Subject: Walking robot for research customers

Hello,

We supply robot platforms to machine builders and university laboratories, who add their own software and equipment. They now ask for a bipedal humanoid robot that walks on level indoor floors and handles things at a bench. We expect to sell 1,000 a year.

It should have 29 driven body axes and two hands with seven driven axes each. It must stand no taller than 1.5 m and weigh no more than 42 kg with its battery, so that two people can lift it. Each hand lifts and moves 2 kg. The robot also carries a 6 kg rover on its back, resting on a crosswise skid tube 20 mm thick, and must be able to stand on either leg with all of this aboard.

One charge should give two hours of mixed work, and the battery must change without tools. No part of the supply may exceed 60 V DC. A radio stop must cut power to every drive but leave the computers running. Rooms are dry, at 10 to 30 °C.

Our software needs these units, which we specify:

A lidar of 65 x 65 x 60 mm, with four M3 holes at 36 x 48 mm, and a depth camera of 90 x 25 x 25 mm, with two M3 holes 45 mm apart, that sees the hands and the floor ahead. Users also need a second computer of 90 x 62 x 20 mm, 15 W, which they can reach from in front, with a USB hub of 124 x 32 x 12 mm beside it. The stop receiver measures 56 x 34 x 16 mm.

We aim at a works cost of 20,000 dollars each at that volume. Processes and suppliers are your choice.

Please send us a layout and tell us where it falls short.

Regards,
Product management

**Design reasoning**

## What the joints must carry

I aim at 37.5 kg. With 2 kg in each hand and the rover, that is about 47.5 kg, or 466 N on one foot.

The 29 axes divide into six for each leg, three for the waist and seven for each arm. Each hand has a turning thumb with two joints, and two fingers with two joints each. Upright, the hip axes lie about 690 mm above the floor and the skull ends at 1.32 m.

The ankle lets the 300 mm shin lean forward by 50 degrees. With the weight on the heel, it then acts 300 x sin 50° + 67 = 297 mm from the knee: 466 N x 0.297 m = 138 N m. Standing on one leg, the hip roll axis holds about 33 kg at 117 mm and the raised leg's 7 kg at 233 mm, together 54 N m. A stretched arm has 2 kg at 0.49 m, which is 9.6 N m. Its own 3.3 kg or so adds about 9 N m.

## One kind of drive for 29 axes

Strain-wave reducers have little play. At 100:1, though, they reflect about 20 times the rotor inertia of a 22.5:1 gear, since that grows with the square of the ratio, and a landing foot feels it. I choose a flat brushless motor with two planetary stages, the first inside the rotor.

Three motor sizes cover the body, which serves the cost aim: nine large, sixteen small and four for the wrists.

- The large motor gives 7 N m at peak. At 22.5:1 and 90 % efficiency that is 142 N m for knees and hip roll, with 38 N m rated. At 14.3:1 the knee would have only 90 N m, and couldn't carry that.
- Hip pitch, hip yaw and waist yaw use 14.3:1, for speed. About 33 kg above the hips, 0.3 m up and bowed by 45 degrees, asks 69 N m, and each hip gives 90 at peak. Both hips together are rated at only 49, which holds a bow of 30 degrees for long.
- The small drive gives 26 N m at peak and 8.6 N m rated, against about 19 N m at the shoulder.
- The wrist drive gives 5.4 N m. The load alone asks 2 x 9.81 x 0.151 = 3.0 N m.

In the large drive four spring pins back up the ring gear's shrink fit. If they had to hold 142 N m alone, at a radius of 35 mm, each would take 1.0 kN. On the output, six M4 screws at 6 kN and a friction of 0.15 hold 108 N m on their 40 mm circle. A 4 mm dowel takes the remaining 34 N m, or 1.7 kN. Under each head, though, 6 kN on 22.6 mm² is 265 N/mm², and cast A356-T6 yields at about 200. Hardened 9 mm washers must spread it. They aren't in the model yet, and some links, such as the waist yoke beside its lugs, must be cut back to make room for them.

## Ankles and waist worked by rods

A small drive on the ankle's own axis gives only 26 N m. A large one is strong enough, but its bought parts alone weigh 0.76 kg, and two would swing at the end of each leg. So two small drives sit in the calf and move the foot by cranks and rods: together for pitch, opposed for roll. That gives 50 N m in pitch, where the controller limits it, and 34 N m in roll. The waist tilts in the same way, on a larger cross that also passes the yaw torque.

Each rod pulls with about 26 N m / 24 mm = 1.1 kN square to its crank, and with up to 1.3 kN at a slant, 10.5 mm in front of the drive's output face. These six drives therefore have a 30 x 55 x 10 crossed roller bearing in place of the small drive's 30 x 41 x 5. The crosses are cast stainless steel with flanged plain bushes.

## Cables through turning joints

Hip yaw turns 158 degrees each way. A loop outside would need slack for all of that and would catch on furniture. The large and small drives are hollow instead. A rubber bush grips the cable at the output, and a moulded comb grips its cores at the board. Between them the cores lie slack and twist. How many turns they last is to be tested. The wrist drives have bores of only 2 mm, so their cables run outside. I accept that for smaller wrists.

## Links cast round their drives

A shin milled from solid needs a billet of 344 x 69 x 72 mm, about 4.6 kg, and most of it becomes chips. At 1,000 a year, castings in A356-T6 pay for their tooling. They ask for limb walls of 2.5 to 3 mm, 0.6 mm of machining stock, and seats that a cutter can reach. Pelvis and torso are each made of two identical halves, so one casting serves front and rear.

Many seats are slit by 0.8 mm and drawn shut on the drive's case, so the drive stiffens the link. Chest, back, pelvis and shin covers are PC-ABS mouldings 2.5 mm thick. They carry no joint loads.

## Supply under 60 V

Thirteen lithium cells give 46.8 V, and 54.6 V when full. Fourteen would reach 58.8 V and leave 1.2 V for braking energy. With thirteen, a chopper can feed a 4.7 ohm resistor from 57.7 V.

The pack holds 46.8 V x 9 Ah = 421 Wh, or 210 W over two hours. Computers, sensors and fans take about 60 W of that, which leaves 150 W for the drives.

The radio stop opens the switch to the drives. The power board's 12 V converters lie before that switch, so the computers stay on. Six fused branches feed legs, arms and waist cranks.

## Places for the customer's units

The lidar sits upside down in the skull, and its dome reaches through the floor into the open face, which gives it a view. The camera sits at the brow and looks down by 45 degrees. The second computer hangs on the lid of a box on the chest, with the hub on the lid's face. A bent sheet cradle on the back takes the rover's skid tube, and a shelf over the right shoulder takes the stop receiver.

The lips of the cradle's two hooks stand only 7 mm above the tube, and a stumble could throw it out. So a flat strap of 3 mm sheet closes each hook, 2 mm above the tube, on two M3 screws. With the rear screw out and the front one loosened, it swings up to let the rover in or out. Both screws are then tightened again, with fresh thread locker.

## Order of assembly and service

Each drive is built and calibrated on the bench. Where a cable leaves through its tube, that is already in place. The pelvis closes round three drives and takes the hip joints, and each leg joins it as one unit from the hip yaw drive down. Down to the knee, a leg's cable is plugged into the next drive before that slides into its seat. The ankle drives are open to the rear and are plugged in afterwards. Waist and torso with its shells follow, then arms, head, chest box and cradle.

The battery slides in from the left and is held by sprung latches. The left arm must be swung aside first. Round lids over the knee and arm outputs are set in peelable silicone, so that the screws below stay reachable.

## Check against the brief

- **Axes:** met, 29 and twice seven.
- **Walking:** not shown. The sums above are for standing. Torques and speeds in a step are to be worked out, then tested.
- **Height:** met, 1.32 m.
- **Mass:** met by estimate as drawn, 37.5 kg. With the stronger drives named below it must still be checked.
- **2 kg in each hand:** missed, except for short lifts. With a level hand the wrist needs 3.0 N m for the load alone and is rated at 1.8. Two hooked fingers can just hold the load, at 9.8 N x 46 mm = 0.45 N m each of 0.5 rated, but a pinch at the tips can't for long. With both arms stretched level and the torso bowed by 30 degrees, arms and load alone ask 2 x 18.6 + 10.6 x 9.81 x 0.12 = 50 N m of the waist, which has just that, with nothing left for the torso's own weight. Wrist pitch and yaw need the small drive, rated at 8.6 N m, and so a thicker wrist. Hip pitch, shoulders, elbows, waist, finger roots and the thumb, which presses against both fingers, need stronger drives, and the waist also a linkage for more than 50 N m, all still to be sized.
- **Standing on one leg, loaded:** missed, except for short spells. The hip roll axis needs 54 N m and is rated at 38. The ankle holds the weight up to 50 / 466 = 107 mm ahead of its axis, though the toe reaches 138 mm. For long, the ankle's rated 20 N m hold it only up to 43 mm, and the knee only within 82 mm. The hip roll needs a longer motor. The 4.5 kg left up to 42 kg, if all above the hips, would add 4.5 x 9.81 x 0.117 = 5 N m, so it takes at least 59 / 38 = 1.55 times the rated torque.
- **Rover:** met at rest: 59 N, 154 mm behind the frame, pull each upper M4 standoff with 9.1 N m / 84 mm / 2 = 54 N. Shocks in walking are to be tested. The straps keep the skid tube in the hooks. Two 20 mm clamp collars, which are to come in the robot's box but aren't modelled yet, go on the tube just inside the cradle's arms and stop it endways.
- **Two hours:** to be tested.
- **60 V:** met up to 57.7² / 4.7 = 708 W of braking, which the 50 W resistor takes only for a moment. Harder or longer braking with a full battery is to be tested. What the resistor can't take, the drive boards burn in the motor windings, with current that gives no torque.
- **Radio stop:** met while its relay and the bus switch work. Either one failing closed would defeat it, so a second, monitored channel must be added. There are no brakes, so the robot sinks down. To slow it, a capacitor on each drive board keeps the inverter's three lower switches closed when power goes, which shorts the motor windings. How fast the robot then sinks, and whether the charge lasts until it is down, is to be tested. So that it can't fall on anyone, the torso frame also needs eyes for a catch line from a rolling gantry. These are missing. They need a place among the shoulder drives and their clamp bolts, a way out through the shells and past the head, and the strength to catch 52 kg in a fall.
- **Battery without tools:** met, by its latches. Without brakes, the robot must sit or hang before the pack comes out.
- **Specified units:** met, all have their places. The camera's view of hands and floor is to be tested.
- **Room temperature:** to be tested. The small drives' boards at peak current are the doubtful place.
- **Cost:** not costed. Three motor sizes, castings and identical halves serve it, but the longer hip motor and the stronger drives will add sizes and cost.

Other weak spots remain. Swung inward, an arm meets the shoulder pitch drive before the end of its range, which must be cut to suit. Ankle and waist can't reach full pitch and full roll together, and the controller keeps out of those corners. The sun gears' driving pins fit closely, and some sets may need matching. For 1,000 robots a year their holes must become radial slots.

## What keeps this robot from walking among people

The model that follows lacks the washers under the output screws, the skid tube's collars, the second stop channel, the eyes for the catch line, the longer hip motor, the stronger drives and the stronger waist linkage. Its release waits for the tests of walking and of the shorted windings, and for all of these, whose mass must fit into the 4.5 kg left. In its deepest lean a single knee bears only 142 / (9.81 x 0.297) - 47.5 = 1.2 kg of that. On one leg the controller must therefore keep the shin within 35 degrees, where a robot of 42 kg with its 10 kg of load asks 52 x 9.81 x (0.3 x sin 35° + 0.067) = 122 N m.

design.py (build123d, millimetres) builds the pieces and their assembly, and ends with product, the parts list, where each made piece names the folder of its shop programs. Its other words: bodies: what moves as one, the first standing still; joins: how the copies of a body hold; joints: a tree, each at 0 in the pose drawn; loops: pins that close a linkage; couples: gears, screws, belts and cables; cables: drawn only; order: each copy with the way it comes from, and how far; show: about six seconds of the product at work; carries: the load of its use; yearly: how many are made in a year; spec: the ratings, loads, sizes and flows of such a product; drives: what moves each axis; tools: tool points with their payload; balances: it walks, flies, swims or balances. Part 1 of 6:

FILE: design.py
"""Bipedal humanoid, research version: 29 body axes and two hands of 7, with a computer box on its chest and a carrier on its back.

Every link is drawn in its own frame, for the left side: the origin on its joint, x forward, y to the left, z up.
"""
import math
from bisect import bisect
from collections import defaultdict
from dataclasses import dataclass, replace
from functools import cache
from itertools import accumulate, pairwise

from build123d import *


X, Y, Z = Vector(1, 0, 0), Vector(0, 1, 0), Vector(0, 0, 1)
FAR = 600
UP_Y = Plane.ZX  # rows along z: (z, x0, x1, y0, y1), parted across y
UP_X = Plane((0, 0, 0), x_dir=Z, z_dir=X)  # rows along z: (z, -y1, -y0, x0, x1), parted across x
ALONG_Y = Plane((0, 0, 0), x_dir=X, z_dir=Y)  # rows along x: (x, -z1, -z0, y0, y1), parted across y


def facing(origin, way, x_dir=None):
    """A plane at origin that looks along way."""
    way = Vector(way).normalized()
    return Plane(origin, x_dir=x_dir or (X - way * way.X if abs(way.X) < 0.9 else Z - way * way.Z), z_dir=way)


@dataclass(frozen=True, eq=False)
class Skin:
    """A smooth body along X of the plane at, through rows (x, y0, y1, z0, z1, n), widest at height mid. start, end: (depth, how) closes that end."""

    at: Plane
    mid: float
    rows: list
    start: tuple = None
    end: tuple = None
    draft: float = 0

    def body(self, wall=0.0, side=0):
        return lofted(self, wall, side)

# ---- Axes: name, link before, link after, place on the link before, tilt there, direction, range
LIMB_AXES = [
    ("hip pitch", "pelvis", "hip", (0, 64.5, -103), (0, 0, 0), "y", (-154, 154)),
    ("hip roll", "hip", "upper thigh", (0, 52, -30.5), (0, -10, 0), "x", (-30, 170)),
    ("hip yaw", "upper thigh", "thigh", (25, 0, -124), (0, 0, 0), "z", (-158, 158)),
    ("knee", "thigh", "shin", (-78, 2, -177), (0, 10, 0), "y", (0, 165)),
    ("ankle pitch", "shin", "ankle", (0, 0, -300), (0, 0, 0), "y", (-50, 30)),
    ("ankle roll", "ankle", "foot", (0, 0, -17.5), (0, 0, 0), "x", (-15, 15)),
    ("shoulder pitch", "torso", "shoulder", (0, 100, 238), (16, 0, 0), "y", (-177, 153)),
    ("shoulder roll", "shoulder", "deltoid", (0, 38, -14), (-16, 0, 0), "x", (-91, 129)),
    ("shoulder yaw", "deltoid", "upper arm", (0, 6, -103), (0, 0, 0), "z", (-150, 150)),
    ("elbow", "upper arm", "forearm", (16, 0, -80.5), (0, 0, 0), "y", (-60, 120)),
    ("wrist roll", "forearm", "wrist fork", (100, 2, -10), (0, 0, 0), "x", (-113, 113)),
    ("wrist pitch", "wrist fork", "wrist", (38, 0, 0), (0, 0, 0), "y", (-92, 92)),
    ("wrist yaw", "wrist", "hand", (46, 0, 0), (0, 0, 0), "z", (-92, 92)),
    ("thumb turn", "hand", "thumb base", (67, 0, 0), (0, 0, 0), "y", (-60, 60)),
    ("thumb root", "thumb base", "thumb", (0, -20, 0), (0, 0, -90), "z", (-41, 60)),
    ("thumb tip", "thumb", "thumb end", (46, 0, 0), (0, 0, 0), "z", (0, 100)),
    ("index root", "hand", "index", (119, 5, 28.5), (0, 0, 0), "z", (-90, 0)),
    ("index tip", "index", "index end", (46, 0, 0), (0, 0, 0), "z", (-100, 0)),
    ("middle root", "hand", "middle", (119, 5, -28.5), (0, 0, 0), "z", (-90, 0)),
    ("middle tip", "middle", "middle end", (46, 0, 0), (0, 0, 0), "z", (-100, 0)),
]
WAIST_AXES = [
    ("waist yaw", "pelvis", "waist", (0, 0, 0), (0, 0, 0), "z", (-155, 155)),
    ("waist roll", "waist", "waist cross", (0, 0, 36.5), (0, 0, 0), "x", (-30, 30)),
    ("waist pitch", "waist cross", "torso", (0, 0, 17.5), (0, 0, 0), "y", (-30, 30)),
]
OFFSET = {row[0]: Vector(row[3]) for row in LIMB_AXES + WAIST_AXES}
TILT = {row[0]: row[4] for row in LIMB_AXES + WAIST_AXES}
SIDES = {"left": 1, "right": -1}

STRIDE = {
    "hip pitch": (-21, -11), "hip roll": (-2, -2), "hip yaw": (-3, 2), "knee": (29, 45), "ankle pitch": (-8, -30), "ankle roll": (2, 2),
    "shoulder pitch": (20, -8), "shoulder roll": (18, 22), "shoulder yaw": (3, -3), "elbow": (52, 58),
    "wrist roll": (0, 0), "wrist pitch": (0, 0), "wrist yaw": (0, 0),
    "thumb turn": (0, 0), "thumb root": (50, 52), "thumb tip": (75, 88),
    "index root": (-62, -48), "index tip": (-85, -85), "middle root": (-62, -48), "middle tip": (-85, -85),
}
WAIST_POSE = {"waist yaw": 2, "waist roll": 0, "waist pitch": -3}
ARM_RAISED, FIST_OPEN = {"shoulder roll": 60}, {"index tip": 0, "middle tip": 0, "index root": 0, "middle root": 0}
CLEARED = {"waist roll": ARM_RAISED, "shoulder yaw": ARM_RAISED, "wrist yaw": ARM_RAISED, "thumb turn": FIST_OPEN}  # what must move out of an axis's way first
SOLE_DROP = 35  # ankle roll axis to the floor

# ---- Screws: pitch, clearance hole, head diameter (ISO 4762; the head is as high as the thread is wide)
METRIC = {2: (0.4, 2.4, 3.8), 2.5: (0.45, 2.9, 4.5), 3: (0.5, 3.4, 5.5), 4: (0.7, 4.5, 7), 5: (0.8, 5.5, 8.5)}
SCREW_LENGTHS = (4, 5, 6, 8, 10, 12, 16, 20, 25, 30)
SUNK_HEAD = 2.24  # ISO 10642: head diameter over thread diameter
TAPPING_D, TAPPING_L, TAPPING_PILOT = 2.9, 9.5, 2.3  # thread-forming screws in the plastic shells

# ---- General
LEG_WALL, ARM_WALL, SHELL_WALL = 3, 2.5, 2.5
STOCK = 0.6  # machining stock on the castings
LEAD = 0.4  # lead-in chamfer
SLIP, SNUG, EASY = 0.04, 0.08, 0.12  # play on the diameter: of a pilot or a bonded seat; of a case that takes a push rod's force; of another case that slides in
BALL_PRESS, PRESS, GEAR_PRESS = 0.008, 0.02, 0.04  # interference on the diameter: of ball bearings on their shafts; of pins and bushes; of suns
RETAINED = 0.03  # play of a bearing ring that is set in retaining compound, which neither preloads it nor lets go when warm
SHRINK_FIT = 0.0013  # of a ring gear's diameter: it goes into the heated case, and stays tight to 115 C
BOND = 0.08  # film of glue on a flat face
GAP = 0.5  # between links that turn on each other
SLIT = 0.8  # between the halves of a clamp: cast faces never shut it
DRAFT, END_DRAFT = 1.5, 0.8

# ---- Limb cables: loose, fine-stranded PTFE cores for 200 C in a thin braided sleeve, with no jacket; each has a pair of 0.8 for the bus
LEG_CABLE, ANKLE_CABLE = 4.5, 4.2  # three and two cores a pole, each 0.5 mm2 and 1.3 across
ARM_CABLE, WRIST_CABLE = 3.4, 3  # two cores a pole and one, each 0.35 mm2 and 1.1 across
WAIST_TRUNK = 6.4  # the cores of both legs in one sleeve
FINGER_CABLE = 1.5  # supply and bus of a finger's servos, four cores



@dataclass(frozen=True, eq=False)
class Drive:
    name: str
    d: float  # case
    length: float
    bearing: tuple  # crossed rollers: bore, outside, width
    nut: tuple  # the ring nut that clamps its inner ring: thickness, and the holes for its spanner
    gear: tuple  # second stage: ring outside, width
    stator: tuple  # outside, bore, stack, end winding
    cup_d: float  # bore of the magnet ring
    rotor_bearing: tuple  # bore, outside, width
    suns: tuple  # pitch diameters of the first and the second, and how many planets run round each
    shank_d: float  # of the first sun, in the rotor
    tube_d: float
    board_d: float
    encoders: tuple  # outside of the rotor's magnet ring and radius of its chip; the same for the output
    cable_d: float
    core_d: float  # one core of that cable
    plug: tuple  # its plug passes this hole in a link, end on, and this notch in the cover
    covers: tuple  # screws of the rear cover, and their number
    case_m: float  # radial screws that hold the case
    output: tuple  # screws, their number, their circle, thickness of the link under them
    dowel: float
    pin_d: float  # the motor's three terminal pins
    torque: tuple  # of the motor: rated, peak, N m
    grams: tuple  # stator, magnet ring, output bearing, rotor bearing, ring gears, sun, carrier
    shoulder: float = 0  # behind a bearing that goes in from the front

    hub_d = property(lambda a: a.bearing[0])
    pilot_d = property(lambda a: a.hub_d - 1)
    cover_m = property(lambda a: a.covers[0])
    way_d = property(lambda a: a.plug[0])
    gear_bore = property(lambda a: a.tube_d + 0.6)
    z_bearing = property(lambda a: -HUB_PROUD - a.nut[0])
    z_flange = property(lambda a: a.z_bearing - a.bearing[2])
    z_gear = property(lambda a: a.z_flange - a.shoulder)
    z_hub = property(lambda a: a.z_gear - HUB_FLANGE)
    z_web = property(lambda a: a.z_gear - a.gear[1])
    z_stack = property(lambda a: a.z_web - a.stator[3] - GAP)
    z_cup = property(lambda a: a.z_stack - a.stator[2] / 2)
    z_case = property(lambda a: a.z_stack - a.stator[2] - a.stator[3] - GAP - SPIGOT)
    z_cover = property(lambda a: a.z_case - SHIELD_T)
    z_land = property(lambda a: a.z_cover - SHIELD_STEP)
    z_board = property(lambda a: a.z_land - BOARD_PAD)
    z_recess = property(lambda a: a.z_board + RECESS)
    z_journal = property(lambda a: a.z_recess + SHIELD_LIP + a.rotor_bearing[2])
    z_screws = property(lambda a: a.z_gear - a.gear[1] / 2)
    headroom = property(lambda a: a.z_board - BOARD_T + a.length - COVER_T)  # between the board and the cover
    cover_r = property(lambda a: (a.d + a.stator[0]) / 4)
    board_r = property(lambda a: a.board_d / 2 - 3)
    coil_r = property(lambda a: (a.stator[0] + a.stator[1] - 3) / 4)
    cover_bore = property(lambda a: a.board_d + 2)


LARGE = Drive("Large", d=86, length=62, bearing=(50, 66, 8), nut=(2.5, 2.5), gear=(70, 10), stator=(75, 56, 20, 3), cup_d=49, rotor_bearing=(15, 24, 7), suns=(14, 13.6, 4), shank_d=12.6,
              tube_d=9.6, board_d=68, encoders=(42, 21.25, 14.6, 9.75), cable_d=LEG_CABLE, core_d=1.3, plug=(12, 20), covers=(2.5, 6), case_m=4, output=(4, 6, 40, 5), dowel=4, pin_d=1.5,
              torque=(1.9, 7), grams=(310, 85, 80, 10, 105, 8, 165))
SMALL = Drive("Small", d=58, length=54, bearing=(30, 41, 5), nut=(2, 1.5), gear=(45, 8), stator=(50, 36, 20, 2), cup_d=30, rotor_bearing=(12, 21, 7), suns=(11, 10.6, 4), shank_d=9,
              tube_d=6, board_d=45, encoders=(32, 16.25, 10, 7.5), cable_d=ARM_CABLE, core_d=1.1, plug=(12, 16), covers=(2, 6), case_m=3, output=(3, 4, 22, 3), dowel=3, pin_d=1.2,
              torque=(0.6, 1.8), grams=(145, 40, 20, 8, 36, 5, 45))
# A crank is overhung, and its rod pushes with up to 1.3 kN: it has the small drive's insides behind a heavier bearing, which bears 8.3 kN at rest
CRANK = replace(SMALL, name="Crank", length=57.5, bearing=(30, 55, 10), shoulder=0.5, grams=(*SMALL.grams[:2], 120, *SMALL.grams[3:]))
CRANK_OWN = ("housing", "drive cover", "output hub", "cable tube", "output bearing outer ring", "output bearing inner ring")  # what it doesn't share
CRANK_LIP = 51  # the bore of the link's lip, which stops its case and lies over the bearing's outer ring
# The wrist's cables run outside, so its suns are small: 18 teeth in a ring of 57, then 16 in 80, which is 25 to 1
WRIST = Drive("Wrist", d=44, length=41, bearing=(20, 31, 5), nut=(2, 1.5), gear=(34, 6), stator=(36, 26, 10, 2), cup_d=21, rotor_bearing=(10, 15, 4), suns=(4.7, 5.6, 3), shank_d=8,
              tube_d=2, board_d=33, encoders=(20.4, 10.5, 5, 4.5), cable_d=WRIST_CABLE, core_d=0.8, plug=(5, 12), covers=(2, 3), case_m=3, output=(2.5, 4, 14, 3), dowel=2, pin_d=0.8,
              torque=(0.08, 0.24), grams=(40, 10, 14, 2, 15, 2, 15))
HUB_PROUD, HUB_FLANGE, PILOT = 1.5, 1.5, 1  # the hub stands out of the case; its flange behind the bearing; how far it enters the link
NUT_PITCH, NUT_RELIEF, NUT_GAP = 0.5, 0.3, 0.4  # the ring nut's thread; its rim stands so far off the outer ring, and so far inside the case's lip
NOSE, NOSE_PLAY = (1.7, 2), 0.2  # the step round the case's front, depth and length: a seat's lip stops it there; the play at that lip and at its nub
Z_NOSE = -HUB_PROUD - NOSE[1]
FUNNEL = (0.5, 2)  # the cast lead-in of a deep seat: room round the case, and length
SHIELD_T, SHIELD_LIP, SHIELD_STEP, SPIGOT, RECESS = 2, 0.8, 1, 1, 2.5
BOARD_T, BOARD_PAD, COVER_T = 1, 0.5, 1.5  # the pad insulates the board from the end shield, and takes its heat there
COVER_DISH = {SMALL: (10, 0.4), CRANK: (10, 0.4)}  # in the middle of the cover
TUBE_WALL, AIR_GAP, MAGNET_T = 0.6, 0.5, 1.5
TUBE_STOCK = {9.6: 9.525, 6: 5.9, 2: 1.9}  # the tube that is bonded into each bore
GUIDE_CLEAR, GUIDE_BEND = 0.3, 2.6  # the cable guide stands so far behind the tube's end, and so far inside its bore; its flare has a radius of so many cores
GUIDE_RIM, GUIDE_ARM, GUIDE_POST, GUIDE_GRIP = 0.6, 5, 4.6, 1  # round that flare; width of its two arms; their posts on the board, and their thickness under its screws
COMBS = {LARGE: (8, (11.5, 15.5), (90, 0)), SMALL: (6, (6.8, 9.8), (90,))}  # slots, their ends by radius, and the angles; the large one's second takes the right leg's cores at the waist
CORE_PITCH, CORE_GRIP = 2, 0.1  # of the slots and of the board's pads; slots and bushes are so much tighter than what they hold
TEETH, POLES = 18, 16
CASE_ANGLES, BOARD_ANGLES = (45, 135, 225, 315), (55, 235)  # the cable groove and the socket lie at 0; a board's angles are seen from the rear
PHASE_ANGLES, PIN_PLAY, PIN_CLEAR, BOARD_HOLE = (160, 180, 200), 0.2, 2.5, 2.2
LEAD_ANGLE, LEAD_R = 90, {LARGE: 24, SMALL: 17}  # where the outgoing cable is soldered to the board
SOCKET_R = {LARGE: 26.5, SMALL: 15.5, CRANK: 15.5}  # the middle of the socket for the incoming one
GROOVE_D, NOTCH_CUTTER = 6.35, 11.113
KEY_D, KEY_ANGLES, KEY_SHORT = 6.35, (90, 270), 2  # round keys on the ring gear, which end so far short of its front
STATOR_KEY, NUB = (120, 1, 8), (180, 1.8)  # the stator's key: angle, height, length; the nub that clocks the case in a seat: angle, and how far it reaches into the nose
RING_PINS = {LARGE: (4, 10, (0, 90, 180, 270)), SMALL: (3, 8, KEY_ANGLES), CRANK: (3, 8, KEY_ANGLES)}  # in these sizes ring gear and sun are pinned as well: diameter, length and angles of the ring's pins
SPRING_PINS = {4: (0.8, 0.75, 0.48), 3: (0.6, 0.6, 0.36)}  # those pins, ISO 8752, by diameter: wall, length of the tapered ends, slot as fitted
SCALLOP_R, SCALLOP_SCREW = LARGE.d / 2 + 2.9, (3, 9, 16)  # clamp screws that lie in scallops of the wall round a large drive: distance from its axis; thread, grip, length
SUN_PIN_D, SUN_FLANGE = 3, 0.8
SEAT_PIN = (4, 10, SMALL.cover_r, 4.5)  # in the floor of a blind seat; it enters a scallop of the cover: diameter, length, radius, height
BUSH_FLANGE = 0.7
CABLE_BUSHES = {"Large": (LARGE, LEG_CABLE), "Waist": (LARGE, WAIST_TRUNK), "Small": (SMALL, ARM_CABLE), "Wrist": (SMALL, WRIST_CABLE)}  # the output that each lies on, and the cable that it grips
COUPLING, COUPLING_R = (12, 9, 6), 18.5  # on the pigtail of a drive that lies in a blind seat: length, width, thickness; its mouth lies so far from the axis of the joint before
GEAR_EFFICIENCY, VOLTS = 0.9, 46.8

# ---- Hip: a cradle and cap round the roll drive, drawn about the roll axis
HIP_ROLL_OUTPUT = facing((20, 0, 0), X, Z)
HIP_ROLL_DRIVE = facing(HIP_ROLL_OUTPUT.origin, X, Z - Y)
HIP_RING = (-28, 18.5)  # along the roll axis
RING_WALL, RING_SEAT = 3.5, 32  # behind its seat a ring is cast clear of the drive
HIP_PAD_D, HIP_BOLT_X = 54, (-13.5, 5.3)
HIP_WELL_ROOF = 24  # so far from the pad the neck is closed over its upper screws
HIP_WEB = [(0, -14), (11, -24), (22, -24), (22, 30), (0, 30)]  # it backs the ring below the neck, (out from the pad, z)

# ---- Upper thigh: a yoke on the roll output, and the shell in front of it
HIP_YAW_DRIVE = facing(OFFSET["hip yaw"], -Z, X)
# Round the yaw drive it swells by 3 a side, so that its wall holds the clamp screws
UPPER_THIGH = Skin(UP_X, 25, [(-122.5, -47, 47, -21.5, 72, (2.3, 2)), (-106, -49.5, 49.5, -21.5, 73, (2.3, 2)), (-85, -48.5, 48.5, -21.5, 74, (2.5, 2)), (-45, -45.5, 45.5, -21.5, 73, (2.7, 2)),
                              (-10, -44, 44, -21.5, 70, (2.7, 2)), (46, -43.5, 43.5, -21.5, 66, (2.7, 2))], end=(44, "z"))
THIGH_FLAT = facing((68.6, 0, 0), (1, 0, 0.13))  # the oval on its front
YOKE_DECK, YOKE_SEAT_WALL = (-60, -56), 4.8
YOKE_RIB, YOKE_RIB_Y, YOKE_COLLAR = [(24, -59), (38, -59), (46, -40), (46, 0), (24, 13)], (26.5, 32), (49, 60, 38)  # inside the shell: two ribs (x, z), and a collar round the screws
YAW_CLAMP_Z = (-99, -110)  # the screws on each side that draw the yaw drive's seat shut
YOKE_WINDOW = [(-30, -96), (12, -54), (-30, -54)]  # the drive's black cover shows here, (x, z)

# ---- Thigh
THIGH = Skin(UP_Y, -12, [(-214, -80, -52, -19, 22, (4, 2.5)), (-200, -88, -35, -24, 27, (4, 2.5)), (-172, -90, -15, -28, 31, (4.2, 2.6)), (-140, -72, 3, -29, 32, (4.2, 2.6)),
                         (-113, -54, 15, -31, 33, (4.2, 2.6)), (-70, -52, 32, -35, 36, (3.9, 2.5)), (-30, -51, 42, -41, 41, (3.2, 2.2)), (0.5, -46.5, 46.5, -45, 45, (2.6, 1.9))])
KNEE_DRIVE = facing(OFFSET["knee"] + Y * 8, Y, Vector(0.64, 0, 0.77))
KNEE_RING = (-36, 98, -183)  # how far it reaches along the drive, its diameter, and the height from which the shell above it is hollow
KNEE_SEAMS, SEAM_W = (272,), 1.2  # a line across the back of that ring, by angle
KNEE_CLAMPS = (-12, -26)  # the ring is slit at its back, and two screws draw it shut: their places along the drive
KNEE_EAR_R, THIGH_COLLAR = 34, (70, 14, (49.6, 48, 44.2))  # the collar's bore, its height, and how far out its screws' heads lie
COLLAR_ANGLES, COLLAR_SLIT, COLLAR_LEDGE = (150, 210, 270), 2.381, 3  # the slit lies at 90, on the inner side; the ledge on which the adapter bottoms
THIGH_PINCH = (5, 39, 12, 25)  # the screw across that slit: thread, distance from the axis, grip, length
THIGH_BOLTS = [(30, -36), (-40, -36), (-41, -104), (-2, -118)]  # (x, z)
HEAT_PIPE, HEAT_RIB = (6, 2.5, 70), facing((-33, 0, -149), (0.42, 0, 0.91), (0.91, 0, -0.42))

# ---- Shin
SHIN = Skin(UP_X, 2, [(-310, -18, 18, -10, 10, 5), (-281, -18, 18, -8, 13, 5), (-250, -18, 18, -8, 18, 5), (-205, -21, 21, -8, 23, 5), (-178, -29, 29, -10, 29, (6, 4.5)), (-146, -34, 34, -18, 38, (7, 4.5)),
                      (-116, -34.5, 34.5, -26, 38, (7, 4.5)), (-80, -34.5, 34.5, -33, 38, (7, 4.5)), (-42, -34, 34, -31, 36, (7, 5)), (-12, -34, 34, -32, 34, 7), (34, -34, 34, -33, 34, 7)],
            start=(10, "y"), end=(33, "y"))
SHIN_FRONT, SHIN_WEB = 27.5, 12  # the face behind the cranks, and the back of the wall that holds the drives
ANKLE_DRIVES = [facing((SHIN_FRONT + HUB_PROUD + ahead, 0, z), X, Y + Z) for z, ahead in ((-84, 4.5), (-146, -1.7))]
ANKLE_BARREL = (64, 32)  # round each of them: diameter, length
CALF_EDGE = [(-22, -50), (-23.5, -85), (-18, -116), (-12, -146), (-7, -160)]  # its side walls end here, (x, z)
SHIN_POCKET = [(-31, -54), (31, -54), (31, -150), (19, -178), (-19, -178), (-31, -150)]  # (y, z)
LATTICE_TOP, LATTICE_STEP, LATTICE_ROWS, LATTICE_HALF, LATTICE_RIB = -196, 26, 3, 14, 2
SHIN_COVER = Skin(UP_X, SHIN_FRONT, [(-197, -29, 29, 0, 52, 4.5), (-178, -33, 33, 0, 56, 4.3), (-146, -35.5, 35.5, 0, 59, 4.2), (-90, -36, 36, 0, 63, 4.6), (-40, -34, 34, 0, 66, 3.6), (12, -31, 31, 0, 66, 3.2)], draft=DRAFT)
KNEE_SWEEP = 61  # the thigh's front passes inside this radius
SHIN_TONGUE, TONGUE_HALF = [(20, -171), (26, -176), (52, -199), (20, -199)], 8  # the cover's sides are cut back along this, (x, z), and leave a tongue over the rods
SHIN_COVER_SCREWS, SHIN_POST = [(26, -60), (-26, -60), (0, -186)], 11  # (y, z), and the posts that they pass through
KNEE_LID = (60, 54, 22.5)  # diameter, the recess under it, and its seat above the drive's output

# ---- Ankle and waist linkage
CRANK_R, CRANK_T, CRANK_BOSS = 24, 3, 5  # the ball stands on a faced boss, so that the leaning rod clears the plate
CRANK_TIP, ROD_M = 6, 5
BALL_D, BALL_W, BALL_NECK, BALL_COLLAR, EYE_D, EYE_W, EYE_RIM = 11.5, 11, 7.2, 10, 15, 4, 3  # rod end M5 with a wide, collared ball, 30 degrees of tilt
EYE_REACH, EYE_THREAD, ROD_START, ROD_D, NUT_T, NUT_AF = 23, 12, 15, 7.938, 2.5, 8
BUSH_WALL, END_PLAY, FLARE = 1, 0.1, 1.5  # wall and flange of the crosses' bushes; their play between the milled cheeks; the cheeks' lead-in, as cast
FORK_CUTTER = 9.525


@dataclass(frozen=True, eq=False)
class Cross:
    """Two eyes at right angles, pitch above and roll below, each with two flanged bushes on a pin."""

    r: float
    neck: float
    pin_d: float
    flange_d: float
    fork: tuple  # cheeks on each side of it
    lugs: tuple  # before and behind it
    lug_foot: float  # their half width there
    bushes: tuple  # lengths: pitch, roll

    bush_d = property(lambda c: c.pin_d + 2 * BUSH_WALL)
    halves = property(lambda c: [gap[0] - BUSH_WALL - END_PLAY / 2 for gap in (c.fork, c.lugs)])  # of the eyes' lengths


ANKLE_CROSS = Cross(r=8, neck=13, pin_d=8, flange_d=15, fork=(12, 18), lugs=(10, 16), lug_foot=10, bushes=(9.5, 7.5))
WAIST_CROSS = Cross(r=9.5, neck=18, pin_d=10, flange_d=18, fork=(21, 27.5), lugs=(21, 27.5), lug_foot=13, bushes=(12, 12))  # its long eyes pass the yaw torque on
FOOT_BALL, FOOT_BOSS_D = Vector(28, 17, 12.5), 13
ANKLE_LEVEL = -10  # the cranks lie level at this pitch

# ---- Foot
SOLE_T, FOOT_T = 5, 4
SHOE = Skin(Plane.XY, SOLE_T - SOLE_DROP, [(-67, -33, 33, -60, 18, 3), (-10, -34, 34, -60, 24, 3.4), (35, -34, 34, -60, 23, 3), (65, -36, 36, -60, 9, 2.4), (92, -38, 38, -60, -4, 2.4), (138, -37, 37, -60, -9, 2.6)],
            start=(38, "dome"), end=(36, "dome"), draft=DRAFT)
SOLE_EDGE = [(-67, 0), (-60, 19), (-40, 32), (-10, 34), (35, 34), (65, 36), (98, 38), (122, 31), (134, 17), (138, 0)]
SHOE_QUARTER, QUARTER_T = [(48, -36), (-6, 30), (-FAR, 30), (-FAR, -36)], 0.6  # the heel stands so much proud of the toe, behind this line, (x, z)
TREAD = (12, 16, 3, 1.5)  # grooves across the sole: pitch, number, width, depth
SHOE_MOUTH = ((-30, 50), (-29.5, 29.5))
SHOE_SCREWS = [(x, way * y, post) for x, y, post in ((-43, 11, 23.5), (85, 17, 4.5)) for way in (1, -1)]  # (x, y, the post that it passes through)

# ---- Shoulder: a closed barrel round the roll drive, drawn about the roll axis
SHOULDER_ROLL_OUTPUT = facing((22, 0, 0), X, Z)
SHOULDER_ROLL_DRIVE = facing(SHOULDER_ROLL_OUTPUT.origin, X, Z - Y)
SHOULDER_RING, SHOULDER_PAD_D, SHOULDER_BOLT_X = (-36.3, 20.5), 40, (-8,)
ARM_RING_WALL = 2.8

# ---- Deltoid: an ear on the roll output that flows down round the yaw drive
SHOULDER_YAW_DRIVE = facing(OFFSET["shoulder yaw"], -Z, X)
DELTOID = Skin(UP_X, 0, [(-101.5, -38, 26, -32, 32, 2), (-80, -38.5, 26.5, -32, 34, (2.2, 2)), (-50, -38.5, 26.5, -32, 39, (2.8, 2)), (-20, -37, 29, -32, 42, (3.2, 2)), (32, -33, 31, -32, 42, (3.2, 2))], end=(31, "z"))
DELTOID_WALL, DELTOID_NOTCH = 3.3, (20, 4)  # the black drive shows through a notch in the front and in the back of the lower rim: half width, height
NECK_SWEEP = [(0, 0), (-10, 60), (-70, 60), (-70, -48), (25, -48), (25, -22)]  # what the shoulder's neck sweeps, (y, z)
ARM_LID = (38, 30, 16)

# ---- Upper arm
UPPER_ARM = Skin(UP_Y, -10, [(-84, -12, 20, -19, 22, (3.8, 2.4)), (-62, -24, 16, -24, 27, (3.8, 2.4)), (-42, -29, 20, -28, 30, (3.3, 2.2)), (-20, -31.5, 30, -31, 31, (2.7, 1.9)), (0.5, -32, 32, -32, 32, (2.4, 1.8))])
ELBOW_DRIVE = facing(OFFSET["elbow"] + Y * 12, Y, Vector(-0.45, 0, 0.89))
ELBOW_RING = (-33, 64, -65)
ELBOW_EAR_R, ARM_COLLAR = 25, (48, 10, (33.8, 31.5, 31.5))
UPPER_ARM_BOLTS, ARM_PINCH = [(-21, -24), (10, -22)], (3, 26.8, 8, 16)
CROOK = facing((15.5, 0, -31), (math.cos(math.radians(30)), 0, -0.5), (0.5, 0, math.cos(math.radians(30))))  # the folded forearm lies along this
ELBOW_PAD, PAD_CORNER = (30, 28, 1.5, -4), 3  # the dark pad on it: length, width, thickness, its middle across the arm

# ---- Forearm
WRIST_ROLL_DRIVE = facing(OFFSET["wrist roll"], X, Y)
FOREARM = Skin(ALONG_Y, 2, [(-25, -25, 25, -28, 35, 5), (10, -24, 28, -28, 35, 4.5), (40, -21.8, 41, -29.8, 35, 2.7), (56, -22, 42, -30, 34.5, 2.1), (93, -22, 42, -30, 34, 2)], start=(25, "z"))
FOREARM_WINDOW, FOREARM_WALL = ((68, 82), (-20, FAR)), 3  # the drive shows through it as a black band, (x, z)

# ---- Wrist
FORK_DISC_D, FORK_EAR_R, FORK_EAR = 56, 20, (20, 28)
WRIST_LID = (25, 0.76)
WRIST_BARREL_D, WRIST_REACH = 49, (-32, -HUB_PROUD)
WRIST_PITCH_DRIVE = facing(Y * (FORK_EAR[0] + PILOT), Y, X)
WRIST_YAW_DRIVE = facing(OFFSET["wrist yaw"] + Z * (FORK_EAR[0] + PILOT), Z, -X)

# ---- Hand, drawn about the wrist's yaw axis
PALM_ROOT = OFFSET["wrist pitch"].X
PALM = Skin(ALONG_Y, 5, [(PALM_ROOT + 1.5, -25, 25, -22, 23, 2.3), (54, -30, 30, -14, 25, 2.8), (72, -38, 38, -8, 25, 3.6), (92, -43, 43, -8, 22, 4.5), (105, -44, 44, -7, 18, 5)])
SERVO_D, SERVO_L, HORN_D, HORN_T, HORN_CIRCLE = 19, 20, 13, 2, 8  # bought micro servo; its output face is z = 0
SERVO_FLANGE, SERVO_TAB = (21.5, 0.8), (2.3, 1.5)  # it bears on the link with this flange, diameter and thickness; the tab under that clocks it, width and depth
LINK_D, EAR_T = 22, 3
FINGER_FACE = 11  # the servos' output faces lie so far from the finger's middle
FINGER_TIP = [(13, 9), (34, 9), (52, 4)]  # half of its outline
FINGER_PAD = (15, 18, 1.5)  # on the gripping side of each link and tip: length, width, thickness
FINGER_BUSH, HAND_BUSH = (3, 2, 2), (6, 4.6, 3)  # round each finger's cable, and the hand's: hole, bore, length
PALM_SPLICE = (82, 12, 0)  # where the hand's cable branches to the fingers
THUMB_BIGHT = 29  # the thumb's cable loops so far beside it, and has slack for its whole turn
THUMB_SERVO = facing(OFFSET["thumb turn"] - Y * 4.5, -Y, X)

# ---- Pelvis
HIP_PITCH_DRIVE = facing(OFFSET["hip pitch"], Y, X + Z)
WAIST_DRIVE = facing((0, 0, 8), Z, X)
PELVIS = Skin(UP_X, 0, [(-157, -48, 48, -58, 58, 5), (-80, -58, 58, -63, 63, 4.6), (-55, -64, 64, -63, 63, 4), (-18, -63, 63, -61, 61, 4)], start=(53, "keel"), end=(5, "flat"), draft=DRAFT)
PELVIS_BOLT, PELVIS_SCREW = (53, -51), (51, -33)  # (y, z): between the frame's halves, and into the covers
WAIST_CLAMP = (48, -25.5)  # the bolts that draw the waist drive's seat shut, (y, z)
HIP_SEAT_HALF, FLANK_HALF = 55, 58  # half the frame's width: round the hips' drives, and above them
KEEL, KEEL_BOLT_Y, KEEL_DROP = (12, 20, 50), (16, 47), 46  # the rib under the hips' seats: depth, half width, drop; the bolts that close the seats there
PELVIS_CREASE, FACET_ANGLE = ((52, -48), (18, -118)), 27  # the edge of the shield on each cover, (y, z); beyond it the face falls back at this angle
PELVIS_HOLES = {1: (9, -143, 3), -1: (*PELVIS_BOLT, 6)}  # a pair low in the front cover, and a pair over the frame's bolts in the rear one: y, z, diameter
PELVIS_VENT = (16, -74, 8, 3.6, 1.8)  # half width, lowest slot, slots, pitch, height
BLOWER, BLOWER_AT, BLOWER_HOLES = (30, 8), (47, 17, -59), 12  # size and thickness; the middle of its back; half the distance of its screws
PELVIS_UNIT = (66, 16, 6)  # the inertial sensor, and the blowers' converter below it

# ---- Waist
WAIST_YOKE_D, WAIST_YOKE_TOP = 74, 25
WAIST_BALL, WAIST_BALL_DIP = Vector(-31, 33, 40), 12  # its bore looks back and out, and so many degrees down
BALL_BOSS = (6, 6, 8, 2)  # half width, how far it reaches above and below the bore, and its height on the post
WAIST_DRIVES = [facing((-24, way * 30.5, 44), -X, Vector(0, -way, 1)) for way in (1, -1)]
WAIST_BOX = (40, 51, -13, 12)  # front, half width, bottom, top
WAIST_HOLES = (36, 5, 4)  # in its front: y, z, diameter
WAIST_GATE = (11, 17, 10)  # the legs' cables pass this opening in its top, which runs out to the front: back, half width, sill
CLIP_POST = (46.5, 60.5, 8)  # under the deck; it holds those cables' clips: end, height, diameter
CLIP_D, CLIP_W, CLIP_T, CLIP_HOLE, CLIP_REACH, CLIP_END = 4, 10, 1.2, 4.4, 10, 5  # nylon P-clip: bore, width, band, hole; from the hole to the cable, and to the legs' end
WAIST_DECK = (73.5, 77)
DECK_SCREWS, DECK_SCREW_Z, DECK_RAIL_D = (-58, 0, 58), 71.5, 9  # three in front and three behind hold the torso's frame

# ---- Torso
SHOULDER_DRIVE = Plane(OFFSET["shoulder pitch"], x_dir=X, z_dir=(Rot(*TILT["shoulder pitch"]) * Pos(Y)).position)
BATTERY = ((-39.5, 40.5), (-85, 97), (77, 187.5))
PACK_CAP, PACK_LEAD, BLADE_FLOAT = 43, 2, 0.5  # half the width of its end cap; the chamfer that leads it in; how far its sprung contacts follow the blades
BATTERY_PAD, PAD_GAP = (30, 10, 3), 2  # the foam that presses it there: length, width, thickness; squeezed to this
SHELF_PADS, WEB_PAD_Y = (20, 45), 30  # four under the shelf, (x, y), and two in pockets of the rear web
CONNECTOR_EARS = (12.5, 6, 3.4)  # half the distance of the connector's two screws; half width and thickness of its flange
PACK_SOCKET, BLADE = (5, 10, 8), (8.5, 1.5, 4)  # the channel in its front: depth, where it ends, half height; length and thickness of the two blades, and half their distance
LATCH = (1.5, 67.8, 12)  # how far it reaches into the frame's window, its face, half its width
LATCH_WINDOW = (58, 68)
FRAME_WEB, FRAME_HALF, FRAME_SHELF = (40.5, 43.5), 76, (189.5, 192.5)
FRAME_FOOT = [(12, 66), (20, 74), (44, 74), (52, 66), (64, 66)]  # its lower edge arches over the cranks, (y, z)
FRAME_KNEE, CHEST_CORNER = 86, (64, 262)  # the web has its full width from this height up; the top of the shoulder's wall, (y, z)
FRAME_RIM, RIM_EDGE = 5, [(47, 66), (61, 165), (61, 205), (43.5, 245)]  # a flange down each edge of the web, which makes a portal with the shoulder's wall: thickness, and its edge (x, z)
FRAME_BOSS_D = 11  # round the bolts that join the halves
SHOULDER_CLAMP = -22  # along each shoulder drive, where a bolt above and one below draw its seat shut
NECK_POST, NECK_WAY = (15, 326), 10  # half width, top; the hole that passes the head's plugs
TORSO = Skin(UP_X, 0, [(10, -69, 69, -58, 58, 4), (45, -82, 82, -66, 66, 4), (80, -93, 93, -72, 71, 4.2), (150, -97, 97, -76, 74, 4), (200, -98, 98, -76, 74, 3.8), (235, -97, 97, -72, 70, 3.5),
                       (279, -95, 95, -65, 63, 3.2)], end=(24, "flat"), draft=DRAFT)
SHELL_SCREWS = [(way * 46, z) for z in (92, 176) for way in (1, -1)]  # (y, z)
POWER_BOARD, POWER_HOLES, POWER_BOARD_T = (76, 112, 134), (34, 31), 1.6  # width, height, height of its middle; half the distances of its screws
POWER_CORNER, BATTERY_LEADS, BOARD_POST, BRAKE_OHMS = 3, 6, 4, 4.7
SOCKETS = {"leg": (11.2, -51), "crank": (28.3, -39.5), "arm": (23, 50.5), "computer": (0, 50.5), "speaker": (0, 19), "box": (28, -20), "brake": (-25.5, 23)}  # on the power board, from its middle
COMPUTER, FINS = (76, 70, 13), (4, 9, 2.5, 7)  # the channels of its heat sink: pitch, number, width, depth
FAN, FAN_HOLES = (50, 10), 20  # on that heat sink, behind the back's vents
RESISTOR, RESISTOR_FEET, RESISTOR_Z = (49, 14.2, 14.8), (19.85, 10.7), 219.5  # the brake resistor's body, and half the distances of its two screws
SPINE, FLANK_SLOT = (5, 172, 255, 0.8), ((82, 93), (204, 206))  # the groove down the back: half width, ends, depth; the slot in each of its flanks, y and z
BACK_WAY, HUB_CABLE = facing((-75, -33, 195), -X), 4  # the hub's network cable passes the back shell here, behind the carrier
SPEAKER, SPEAKER_Z = (36, 12), 222
CHEST_POST, BACK_POST, STANDOFF_AF = 30, 40, 7  # hexagon standoffs that hold the shells and carry the additions
SLEEVE = (4.2, 5.5)  # under each, so that it bears on the frame and not on plastic

# ---- Neck and head
NECK = Skin(Plane((0, 0, 0), x_dir=Z, z_dir=X), 0, [(279.3, -58, 58, -41, 39, 2.4), (290, -43, 43, -35, 33, 2.3), (304, -32, 32, -31, 29, 2.2), (328.5, -27, 27, -29, 27, 2.2)])
FACE_X, FACE_DEPTH, FACE_BAR, CHIN, JAW_BACK = 74, 24, 8, 320, 29
FACE_ARCS = [(38, 62), (142, 31), (27, 68)]  # up from the chin, (radius, angle); the brow's arc closes the ring
LIGHT_RING, LED_STRIP = (0.8, 5, 3), (2, 0.8)  # from the edge, width, height; the strip under it
BROW, VISOR_T = 424, 2  # the visor reaches down to here
SKULL = Skin(Plane.XY, 428, [(-80, -49, 49, 380, 470, 2.2), (5, -53, 53, 380, 474, 2.2), (42, -52.5, 52.5, 380, 465, 2.3), (FACE_X + 1, -50, 50, 380, 446, 2.7)], start=(58, "dome"), draft=DRAFT)
HEAD_FLOOR = (410, 413)
LIDAR, LIDAR_HOLES = (65, 33, 44, 27), (18, 24)  # square, body height, dome diameter, dome height
CAMERA, CAMERA_HOLES, CAMERA_DIP = (25, 90, 25), 22.5, math.radians(45)  # it looks down at the hands and at the floor ahead
CAMERA_FACE = facing((64, 0, 418), (math.cos(CAMERA_DIP), 0, -math.sin(CAMERA_DIP)), Y)
CAMERA_LUG, CAMERA_BAY = (3, 9), (50.5, 402)  # thickness and width of the two lugs behind it; the floor ends at this x, and the brow is open down to this z
LENSES, LENS_RISE, CAMERA_BAR = [(-25, 7), (-9, 10), (12, 7), (27, 7)], 2, 5  # (y, diameter); above the middle of its face; so much of that face shows below the mask
TONGUE_T, TONGUE_LUG = 5, (13, 306)  # the lug under the tongue lies against the neck's post: half width, lower edge
NECK_SCREW = (7.5, 313)  # through that lug from the side, (x, z)
HEAD_CABLE, LED_FEED = (22, -39), (-45.3, 386)  # where cables pass the skull's floor, (x, y), and the cheek, (y, z)
MICROPHONES = (-42, (-21, -7, 7, 21))
SKULL_SCREWS, SKULL_POST = [(-56, 0), (-8, 40), (-8, -40)], 31

BOX_BACK, BOX_SEAM, BOX_FACE, BOX_STEP = 44, 104, 113, (108, 20)  # the lid's face steps back below the hub
BOX_EDGE, BOX_FLARE = [(75, 268), (76, 140), (74, 70), (58, -2)], 13  # half of its face, (y, z)
BOX_SKIRT = [(44, 54), (54, 74), (58, 95), (60, 130), (60, 200), (58, 218), (54, 233), (43, 253), (43, 54)]  # (x, z): its side walls end short of the chest
BOX_SCREWS = [(way * y, z) for y, z in ((67, 258), (69, 130), (51, 8)) for way in (1, -1)]
BOX_GRILLE = (7, 76, 160, 15, 4, 1.8)  # middle, width, lowest slot, slots, pitch, height
BOX_CABLES = [(87, -37, 268, 1), (87, 20, -2, 1)]  # notches for cables: the bottom of each, and the way it opens
BOX_WINDOWS = [(16, 80), (104, 164), (187, 254)]  # in the wall behind the lid
BOX_COMPUTER, BOX_COMPUTER_Y, BOX_COMPUTER_Z = (90, 62, 20), 11, 220
HUB, HUB_AT, DONGLE = (12, 124, 32), (0, 24), (6, 16, 30, 12)  # thickness, width, height; its middle and lower edge; the stick under it and its place
HUB_SEAMS, HUB_PLUG = (-40, 16), (8, 13, 18)  # across its face, by y; the plug in each of its ends: thickness, width, length
CARRIER_T, CARRIER_PLATE, SHELF = 3.04, (100, 40, 200), ((-96, -56), 284, -8)  # half width, lower and upper edge; the shelf over the right shoulder, its height and its front
RECEIVER = (56, 34, 16)
CRADLE_T, CRADLE_HALF, CRADLE_RISE = 3.04, 74, (20, 190)
CRADLE_ARM = [(0, 190), (22, 190), (50, 70), (112, 46), (112, 78), (130, 78), (130, 20), (0, 20)]  # (back from the plate, z): the rover's skids lie in the hook
SKID_STRAP, STRAP_SCREWS = [(22, 73), (113, 73), (113, 56), (130, 56), (130, 88), (22, 88)], [(32, 80.5), (121, 65)]  # likewise: it closes the hook over the rover's tube


# ======================================================================== Plain shapes

def around(at, r, angle, z=0):
    """A point at radius r and that angle on the plane at, z above it."""
    return at.from_local_coords((r * math.cos(math.radians(angle)), r * math.sin(math.radians(angle)), z))


def flipped(v, side):
    return Vector(v.X, -v.Y, v.Z) if side == "right" else Vector(v)


def on_side(at, side):
    """The place at, drawn for the left, on that side."""
    at = at if isinstance(at, Plane) else Plane(at)
    return Plane(flipped(at.origin, side), x_dir=flipped(at.x_dir, side), z_dir=flipped(at.z_dir, side)).location


def rod(at, d, z0, z1, d1=None):
    """A cylinder, or with d1 a cone, square to the plane at."""
    if d1 is None:
        return Solid.make_cylinder(d / 2, z1 - z0, at.offset(z0))
    return Solid.make_cone(d / 2, d1 / 2, z1 - z0, at.offset(z0))


def block(x=(-FAR, FAR), y=(-FAR, FAR), z=(-FAR, FAR)):
    (x0, x1), (y0, y1), (z0, z1) = sorted(x), sorted(y), sorted(z)
    return Solid.make_box(x1 - x0, y1 - y0, z1 - z0, Plane((x0, y0, z0)))


def outline(points, r=0):
    face = Face(Wire.make_polygon([(u, v, 0) for u, v in points]))
    return face.fillet_2d(r, face.vertices()) if r else face


def prism(at, points, z0, z1, r=0):
    """The outline of points on the plane at, with corners of radius r, from z0 to z1."""
    return Solid.extrude(at.offset(z0) * outline(points, r), at.z_dir * (z1 - z0))


def oblong(u0, u1, v0, v1):
    return [(u0, v0), (u1, v0), (u1, v1), (u0, v1)]


def window(at, u, v, z0, z1, r, draft=DRAFT):
    """A rounded rectangle u by v at z0 that narrows by the draft toward z1."""
    less = abs(z1 - z0) * math.tan(math.radians(draft))
    ends = [(z0, oblong(*u, *v)), (z1, oblong(u[0] + less, u[1] - less, v[0] + less, v[1] - less))]
    return Solid.make_loft([(at.offset(z) * outline(points, r)).outer_wire() for z, points in ends], ruled=True)


def chamfered(points):
    """A lathe profile of (r, z) or (r, z, chamfer), with the chamfers cut."""
    out = []
    for before, here, after in zip([points[-1], *points], points, [*points[1:], points[0]]):
        if len(here) == 2:
            out.append(here)
            continue
        for other in (before, after):
            part = here[2] / math.dist(here[:2], other[:2])
            out.append((here[0] + (other[0] - here[0]) * part, here[1] + (other[1] - here[1]) * part))
    return out


def half_section(points):
    return Face(Wire.make_polygon([(r, 0, z) for r, z in chamfered(points)]))


def ring_profile(bore, d, z0, z1, edge=0):
    return [(r, z, edge) if edge else (r, z) for r, z in ((bore / 2, z0), (d / 2, z0), (d / 2, z1), (bore / 2, z1))]


def make_ring(bore, d, z0, z1, edge=0):
    with BuildPart() as ring:
        revolve(half_section(ring_profile(bore, d, z0, z1, edge)), Axis.Z)
    return ring.part


def make_mirrored(piece):
    """The right-hand twin of a left-hand piece."""
    with BuildPart() as twin:
        mirror(piece, about=Plane.XZ)
    return twin.part

# ======================================================================== Sculpted shapes


def section(x, y0, y1, z0, z1, n, mid, slope, side):
    """The outline across X at x: y0 to y1 wide at height mid, z0 to z1 high. n: 2 an ellipse, 6 nearly square, above and below. Both halves lean in by slope."""
    y, half, edges = (y0 + y1) / 2, (y1 - y0) / 2, []
    for high, power in zip((z1 - mid, z0 - mid), n):
        lean = min(slope * abs(high), 0.6 * half)
        turns = [k * math.pi / 400 for k in range(401)]
        rise = [abs(math.sin(t)) ** (2 / power) if 0 < k < 400 else 0 for k, t in enumerate(turns)]
        fine = [(y + (half - lean * r) * math.copysign(abs(math.cos(t)) ** (2 / power), math.cos(t)), mid + high * r) for t, r in zip(turns, rise)]
        run = [0, *accumulate(math.dist(a, b) for a, b in zip(fine, fine[1:]))]
        spots = [(bisect(run, s := run[-1] * k / 12) - 1, s) for k in range(1, 12)]
        between = [[p + (q - p) * (s - run[i]) / (run[i + 1] - run[i]) for p, q in zip(fine[i], fine[i + 1])] for i, s in spots]
        ways = [Vector(0, -lean, way * high).normalized() * (run[-1] / 12) for way in (1, -1)]
        edges.append(Edge.make_spline([Vector(x, *p) for p in (fine[0], *between, fine[-1])], ways, parameters=list(range(13)), scale=False))
    return Wire([edges[side < 0], Edge.make_line((x, y0, mid), (x, y1, mid))] if side else edges)


def rounded(s, depth, how):
    """Rows that close the end s over depth: a "dome", a barrel about "y" or "z", a "keel" that narrows as well, or "flat" with an edge of that radius."""
    x, y0, y1, z0, z1, n, mid = s
    y, out = (y0 + y1) / 2, []
    for f in (0.12, 0.2, 0.3, 0.4, 0.5, 0.6, 0.7, 0.8, 0.87, 0.93, 0.97, 0.99, 1):
        fy, fz = {"dome": (f, f), "y": (1, f), "keel": (0.5 + 0.5 * f, f), "z": (f, 1 - (1 - f) ** 4 * 1.3), "flat": (1, 1)}[how]
        edge = abs(depth) * (1 - f) * (how == "flat")
        out.append((x + depth * (1 - math.sqrt(1 - f * f)), y + (y0 - y) * fy + edge, y + (y1 - y) * fy - edge, mid + (z0 - mid) * fz + edge, mid + (z1 - mid) * fz - edge, n, mid))
    return out


def even(rows):
    """Rows at even steps, on curves that pass through the given ones and never overshoot them."""
    flat = [(*r[:5], *(r[5] if isinstance(r[5], tuple) else (r[5], r[5])), r[6]) for r in rows]
    steps = [math.hypot(b[0] - a[0], max(abs(v - u) for u, v in zip(a[1:5], b[1:5]))) for a, b in zip(flat, flat[1:])]
    rates = [[(v - u) / h for u, v in zip(a, b)] for a, b, h in zip(flat, flat[1:], steps)]
    slopes = [rates[0], *([2 * p * q / (p + q) if p * q > 0 else 0 for p, q in zip(a, b)] for a, b in zip(rates, rates[1:])), rates[-1]]
    out, count = [], min(max(round(sum(steps) / 12), 16), 36)
    for i in range(count):
        s, k = i * sum(steps) / (count - 1), 0
        while k < len(steps) - 1 and s > steps[k]:
            s, k = s - steps[k], k + 1
        t, h = s / steps[k], steps[k]
        r = [(1 + 2 * t) * (1 - t) ** 2 * a + t * (1 - t) ** 2 * h * p + t * t * (3 - 2 * t) * b + t * t * (t - 1) * h * q for a, b, p, q in zip(flat[k], flat[k + 1], slopes[k], slopes[k + 1])]
        out.append((*r[:5], (r[5], r[6]), r[7]))
    return out


@cache
def lofted(skin, wall, side):
    """The whole body, or with side 1 or -1 what lies above or below mid. With wall: the room inside, which runs 1 past mid and past an open end."""
    rows = [(*r, skin.mid) for r in skin.rows]
    if wall:
        pairs = [(rows[max(k - 1, 0)], rows[min(k + 1, len(rows) - 1)]) for k in range(len(rows))]
        rows = [(r[0], *(r[i] + wall * math.hypot(1, (b[i] - a[i]) / (b[0] - a[0])) * (1 if i % 2 else -1) for i in range(1, 5)), *r[5:]) for r, (a, b) in zip(rows, pairs)]
    for way, how in ((1, skin.start), (-1, skin.end)):
        first, rest = (rows[0], rows[1:]) if way > 0 else (rows[-1], rows[-2::-1])
        first = (first[0] + way * (wall if how else -bool(wall)), *first[1:])
        rows = ((rounded(first, way * max(how[0] - wall, 1), how[1]) if how else [first]) + rest)[::way]
    rows = [(*r[:6], r[6] - side * bool(wall)) for r in even(rows)]
    pairs = [(rows[max(k - 1, 0)], rows[min(k + 1, len(rows) - 1)]) for k in range(len(rows))]
    steep = [min(math.hypot(1, max(abs(b[1] - a[1]), abs(b[2] - a[2])) / (b[0] - a[0])), 4) for a, b in pairs]
    wires = [section(*r, math.tan(math.radians(skin.draft)) * s, side) for r, s in zip(rows, steep)]
    if side and skin.draft:  # the closed ends of a moulded half lean in too
        along = lambda r: (r[0] - rows[0][0]) / (rows[-1][0] - rows[0][0])
        wires = [wire.rotate(Axis((r[0], 0, r[6]), Y), side * END_DRAFT * (bool(skin.start) * (1 - along(r)) - bool(skin.end) * along(r))) for r, wire in zip(rows, wires)]
    return Solid.make_loft([skin.at * wire for wire in wires])


# ======================================================================== Machined features


@dataclass(frozen=True, eq=False)
class Cut:
    """One machined feature. at lies on its mouth and looks at the tool; over is how far above the mouth it still meets metal.

    drill, ream: d by depth, ending in the drill's point; tap: thread d by depth, drilled deeper; sunk: clearance hole for a countersunk screw d;
    plunge: an end mill d, straight down; bore: a milled seat d by depth with a flat floor, and a lead-in; spigot: milled round a pilot d by depth;
    chamfer: only the lead-in of a hole d; slot: d wide and length long, with the round corners of its cutter, which enters clear of the piece at +x of at.
    """

    kind: str
    at: Plane
    d: float
    depth: float
    over: float = 1
    lead: float = 0
    length: float = 0
    cutter: float = 0

    @property
    def drill(self):
        """Diameter and depth of the drilled hole."""
        if self.kind == "tap":
            return self.d - METRIC[self.d][0], self.depth + 2 * METRIC[self.d][0]
        return (METRIC[self.d][1] if self.kind == "sunk" else self.d), self.depth

    def tool(self):
        r, (bit, deep) = self.d / 2, self.drill
        point = [(bit / 2, -deep), (0, -deep - 0.3 * bit)]
        if self.kind == "spigot":
            return self.at.location * Solid.revolve(half_section(ring_profile(self.d, self.d + 4 * STOCK, -self.depth, self.over)), 360, Axis.Z)
        if self.kind == "slot":
            return prism(self.at, oblong(-self.length / 2, self.length / 2, -r, r), -self.depth, self.over, r=min(self.cutter / 2, r - 0.01))
        if self.kind == "chamfer":
            points = [(r + self.lead + self.over, self.over), (r - self.lead, -2 * self.lead), (0, -2 * self.lead)]
        elif self.kind in ("plunge", "bore"):
            side = [(r + self.lead, self.over), (r + self.lead, 0), (r, -self.lead)] if self.lead else [(r, self.over)]
            points = [*side, (r, -self.depth), (0, -self.depth)]
        elif self.kind == "tap":
            points = [(r, self.over), (r, -self.depth), (bit / 2, -self.depth), *point]
        elif self.kind == "sunk":
            head = SUNK_HEAD * r
            points = [(head + self.over, self.over + 2), (head + self.over, self.over), (bit / 2, bit / 2 - head), *point]
        else:
            points = [(r, self.over), *point]
        return self.at.location * Rot(0, 0, 30 * (self.kind == "sunk")) * Solid.revolve(half_section([(0, points[0][1]), *points]), 360, Axis.Z)


def tools(cuts):
    return [cut.tool() for cut in cuts]


def make_machined(blank, cuts):
    """A casting or moulding, with its seats and holes cut."""
    with BuildPart() as piece:
        add(blank, clean=False)
        for seats in (True, False):
            if some := [cut for cut in cuts if (cut.kind in ("bore", "slot")) == seats]:
                add(tools(some), mode=Mode.SUBTRACT, clean=False)
    return piece.part


def clearance(at, m, depth, over=1):
    return Cut("drill", at, METRIC[m][1], depth + 0.5, over)


def longest(room):
    """The longest stock screw that fits in so much room."""
    return max(length for length in SCREW_LENGTHS if length <= room)


@dataclass(frozen=True, eq=False)
class Bolt:
    """A screw that draws two castings together. at lies on their joint and looks toward the head; grip is the thickness under the head."""

    at: Plane
    m: float
    grip: float
    length: float

    @property
    def seat(self):
        return self.at.offset(self.grip)

    @property
    def boss_d(self):
        return METRIC[self.m][2] + 2

    def lug(self):
        return rod(self.at, self.boss_d, 0, self.grip)

    def tied_boss(self, toward):
        """The boss, with a web to the wall beside it."""
        return [self.boss(FAR), prism(facing(self.at.origin, self.at.z_dir, toward), oblong(0, 20, -self.boss_d / 2, self.boss_d / 2), -FAR, 0)]

    def head_room(self):
        return rod(self.at, METRIC[self.m][2] + 0.8, self.grip, 80)

    def scallop(self):
        """The room for its head, where that lies in a thin wall: it is open along x of at."""
        half = METRIC[self.m][2] / 2 + 0.4
        return self.head_room() + prism(self.at, oblong(0, 20, -half, half), self.grip, 80)

    def boss(self, depth=None):
        return rod(self.at, self.boss_d, -(depth or self.length - self.grip + 1.5 * self.m + 1), 0)

    def pad(self, way, height, d=None):
        """Where the castings butt: a pad with its machining stock, on the head's side (1) or the thread's (-1) of the joint."""
        return rod(self.at, d or self.boss_d, *sorted((-way * STOCK, way * height)))

    def spot_face(self, way):
        return Cut("bore", facing(self.at.origin - self.at.z_dir * (way * STOCK), self.at.z_dir * -way), self.boss_d + 2.5, STOCK, over=0.2)

    def hole(self):
        return clearance(self.seat, self.m, self.grip, over=0.2)

    def thread(self):
        return Cut("tap", self.at, self.m, self.length - self.grip + 2 * METRIC[self.m][0])


# ======================================================================== Standard screws


def screw_shank(d, length):
    return [(0, -length), (0.38 * d, -length), (d / 2, 0.12 * d - length)]


def make_screw(standard, d, length):
    """ISO4762 cap, ISO7380 button, ISO10642 countersunk or TAPPING pan head."""
    if standard == "ISO4762":
        head, top = METRIC[d][2] / 2, d
        points = [*screw_shank(d, length), (d / 2, 0), (head, 0), (head, top, d / 10), (0, top)]
    elif standard == "ISO7380":
        head, top = 0.95 * d, 0.55 * d
        points = [*screw_shank(d, length), (d / 2, 0), (head, 0), (head, 0.1 * d), (0.75 * d, 0.35 * d), (0.4 * d, top), (0, top)]
    elif standard == "ISO10642":
        head, top = SUNK_HEAD * d / 2, 0
        points = [*screw_shank(d, length), (d / 2, d / 2 - head), (head, 0), (0, 0)]
    else:
        head, top = 0.95 * d, 0.83 * d
        points = [(0, -length), (0.1 * d, -length), (d / 2, 0.8 * d - length), (d / 2, 0), (head, 0), (head, top, 0.33 * d), (0, top)]
    with BuildPart() as screw:
        revolve(half_section(points), Axis.Z)
        with BuildSketch(Plane.XY.offset(top)):
            RegularPolygon(0.38 * d if standard == "ISO4762" else 0.3 * d, 6, major_radius=False)
        extrude(amount=-0.4 * d, mode=Mode.SUBTRACT)
    return screw.part


# ======================================================================== Joint drive


def axial(a, r, angle, z, way=1):
    return facing(around(Plane.XY, r, angle, z), Z * way)


def radial(at, r, angle, z):
    """A plane at radius r from the axis of at, looking outward."""
    return Plane(around(at, r, angle, z), x_dir=at.z_dir, z_dir=around(at, 1, angle) - at.origin)


def output_angles(a):
    return [(k + 0.5) * 360 / a.output[1] for k in range(a.output[1])]


def cover_angles(a):
    return [(k + 0.5) * 360 / a.covers[1] for k in range(a.covers[1])]


def groove(a, z, depth, way=-1):
    """The cable's way along the case."""
    return Cut("plunge", axial(a, a.d / 2 - a.cable_d + GROOVE_D / 2, 0, z, way), GROOVE_D, depth)


def key_seats(a):
    """The scallops that take the ring gear's torque."""
    r = (a.stator[0] + a.gear[0]) / 4 - 0.1 - KEY_D / 2
    return [Cut("plunge", axial(a, r, k, a.z_web, -1), KEY_D, a.gear[1] - KEY_SHORT) for k in KEY_ANGLES]


def stator_key_seat(a):
    """It sets the stator's pins to the holes of the board."""
    angle, height, length = STATOR_KEY
    return Cut("plunge", axial(a, a.stator[0] / 2 + height - KEY_D / 2, angle, a.z_case, -1), KEY_D, a.z_stack - a.stator[2] + length + GAP - a.z_case)


def nub_seat(a):
    angle, reach = NUB
    return Cut("plunge", axial(a, a.d / 2 - NOSE[0] - reach + KEY_D / 2, angle, -HUB_PROUD), KEY_D, NOSE[1] + NOSE_PLAY)


def ring_pin_holes(a):
    """Through the case into the ring gear, which backs the output bearing. Drilled H12: their spring pins take up what the two pieces' holes are out of line."""
    d, _, angles = RING_PINS.get(a, (0, 0, ()))
    return [Cut("drill", radial(Plane.XY, a.d / 2, k, a.z_screws), d, (a.d - a.gear[0]) / 2 + 1) for k in angles]
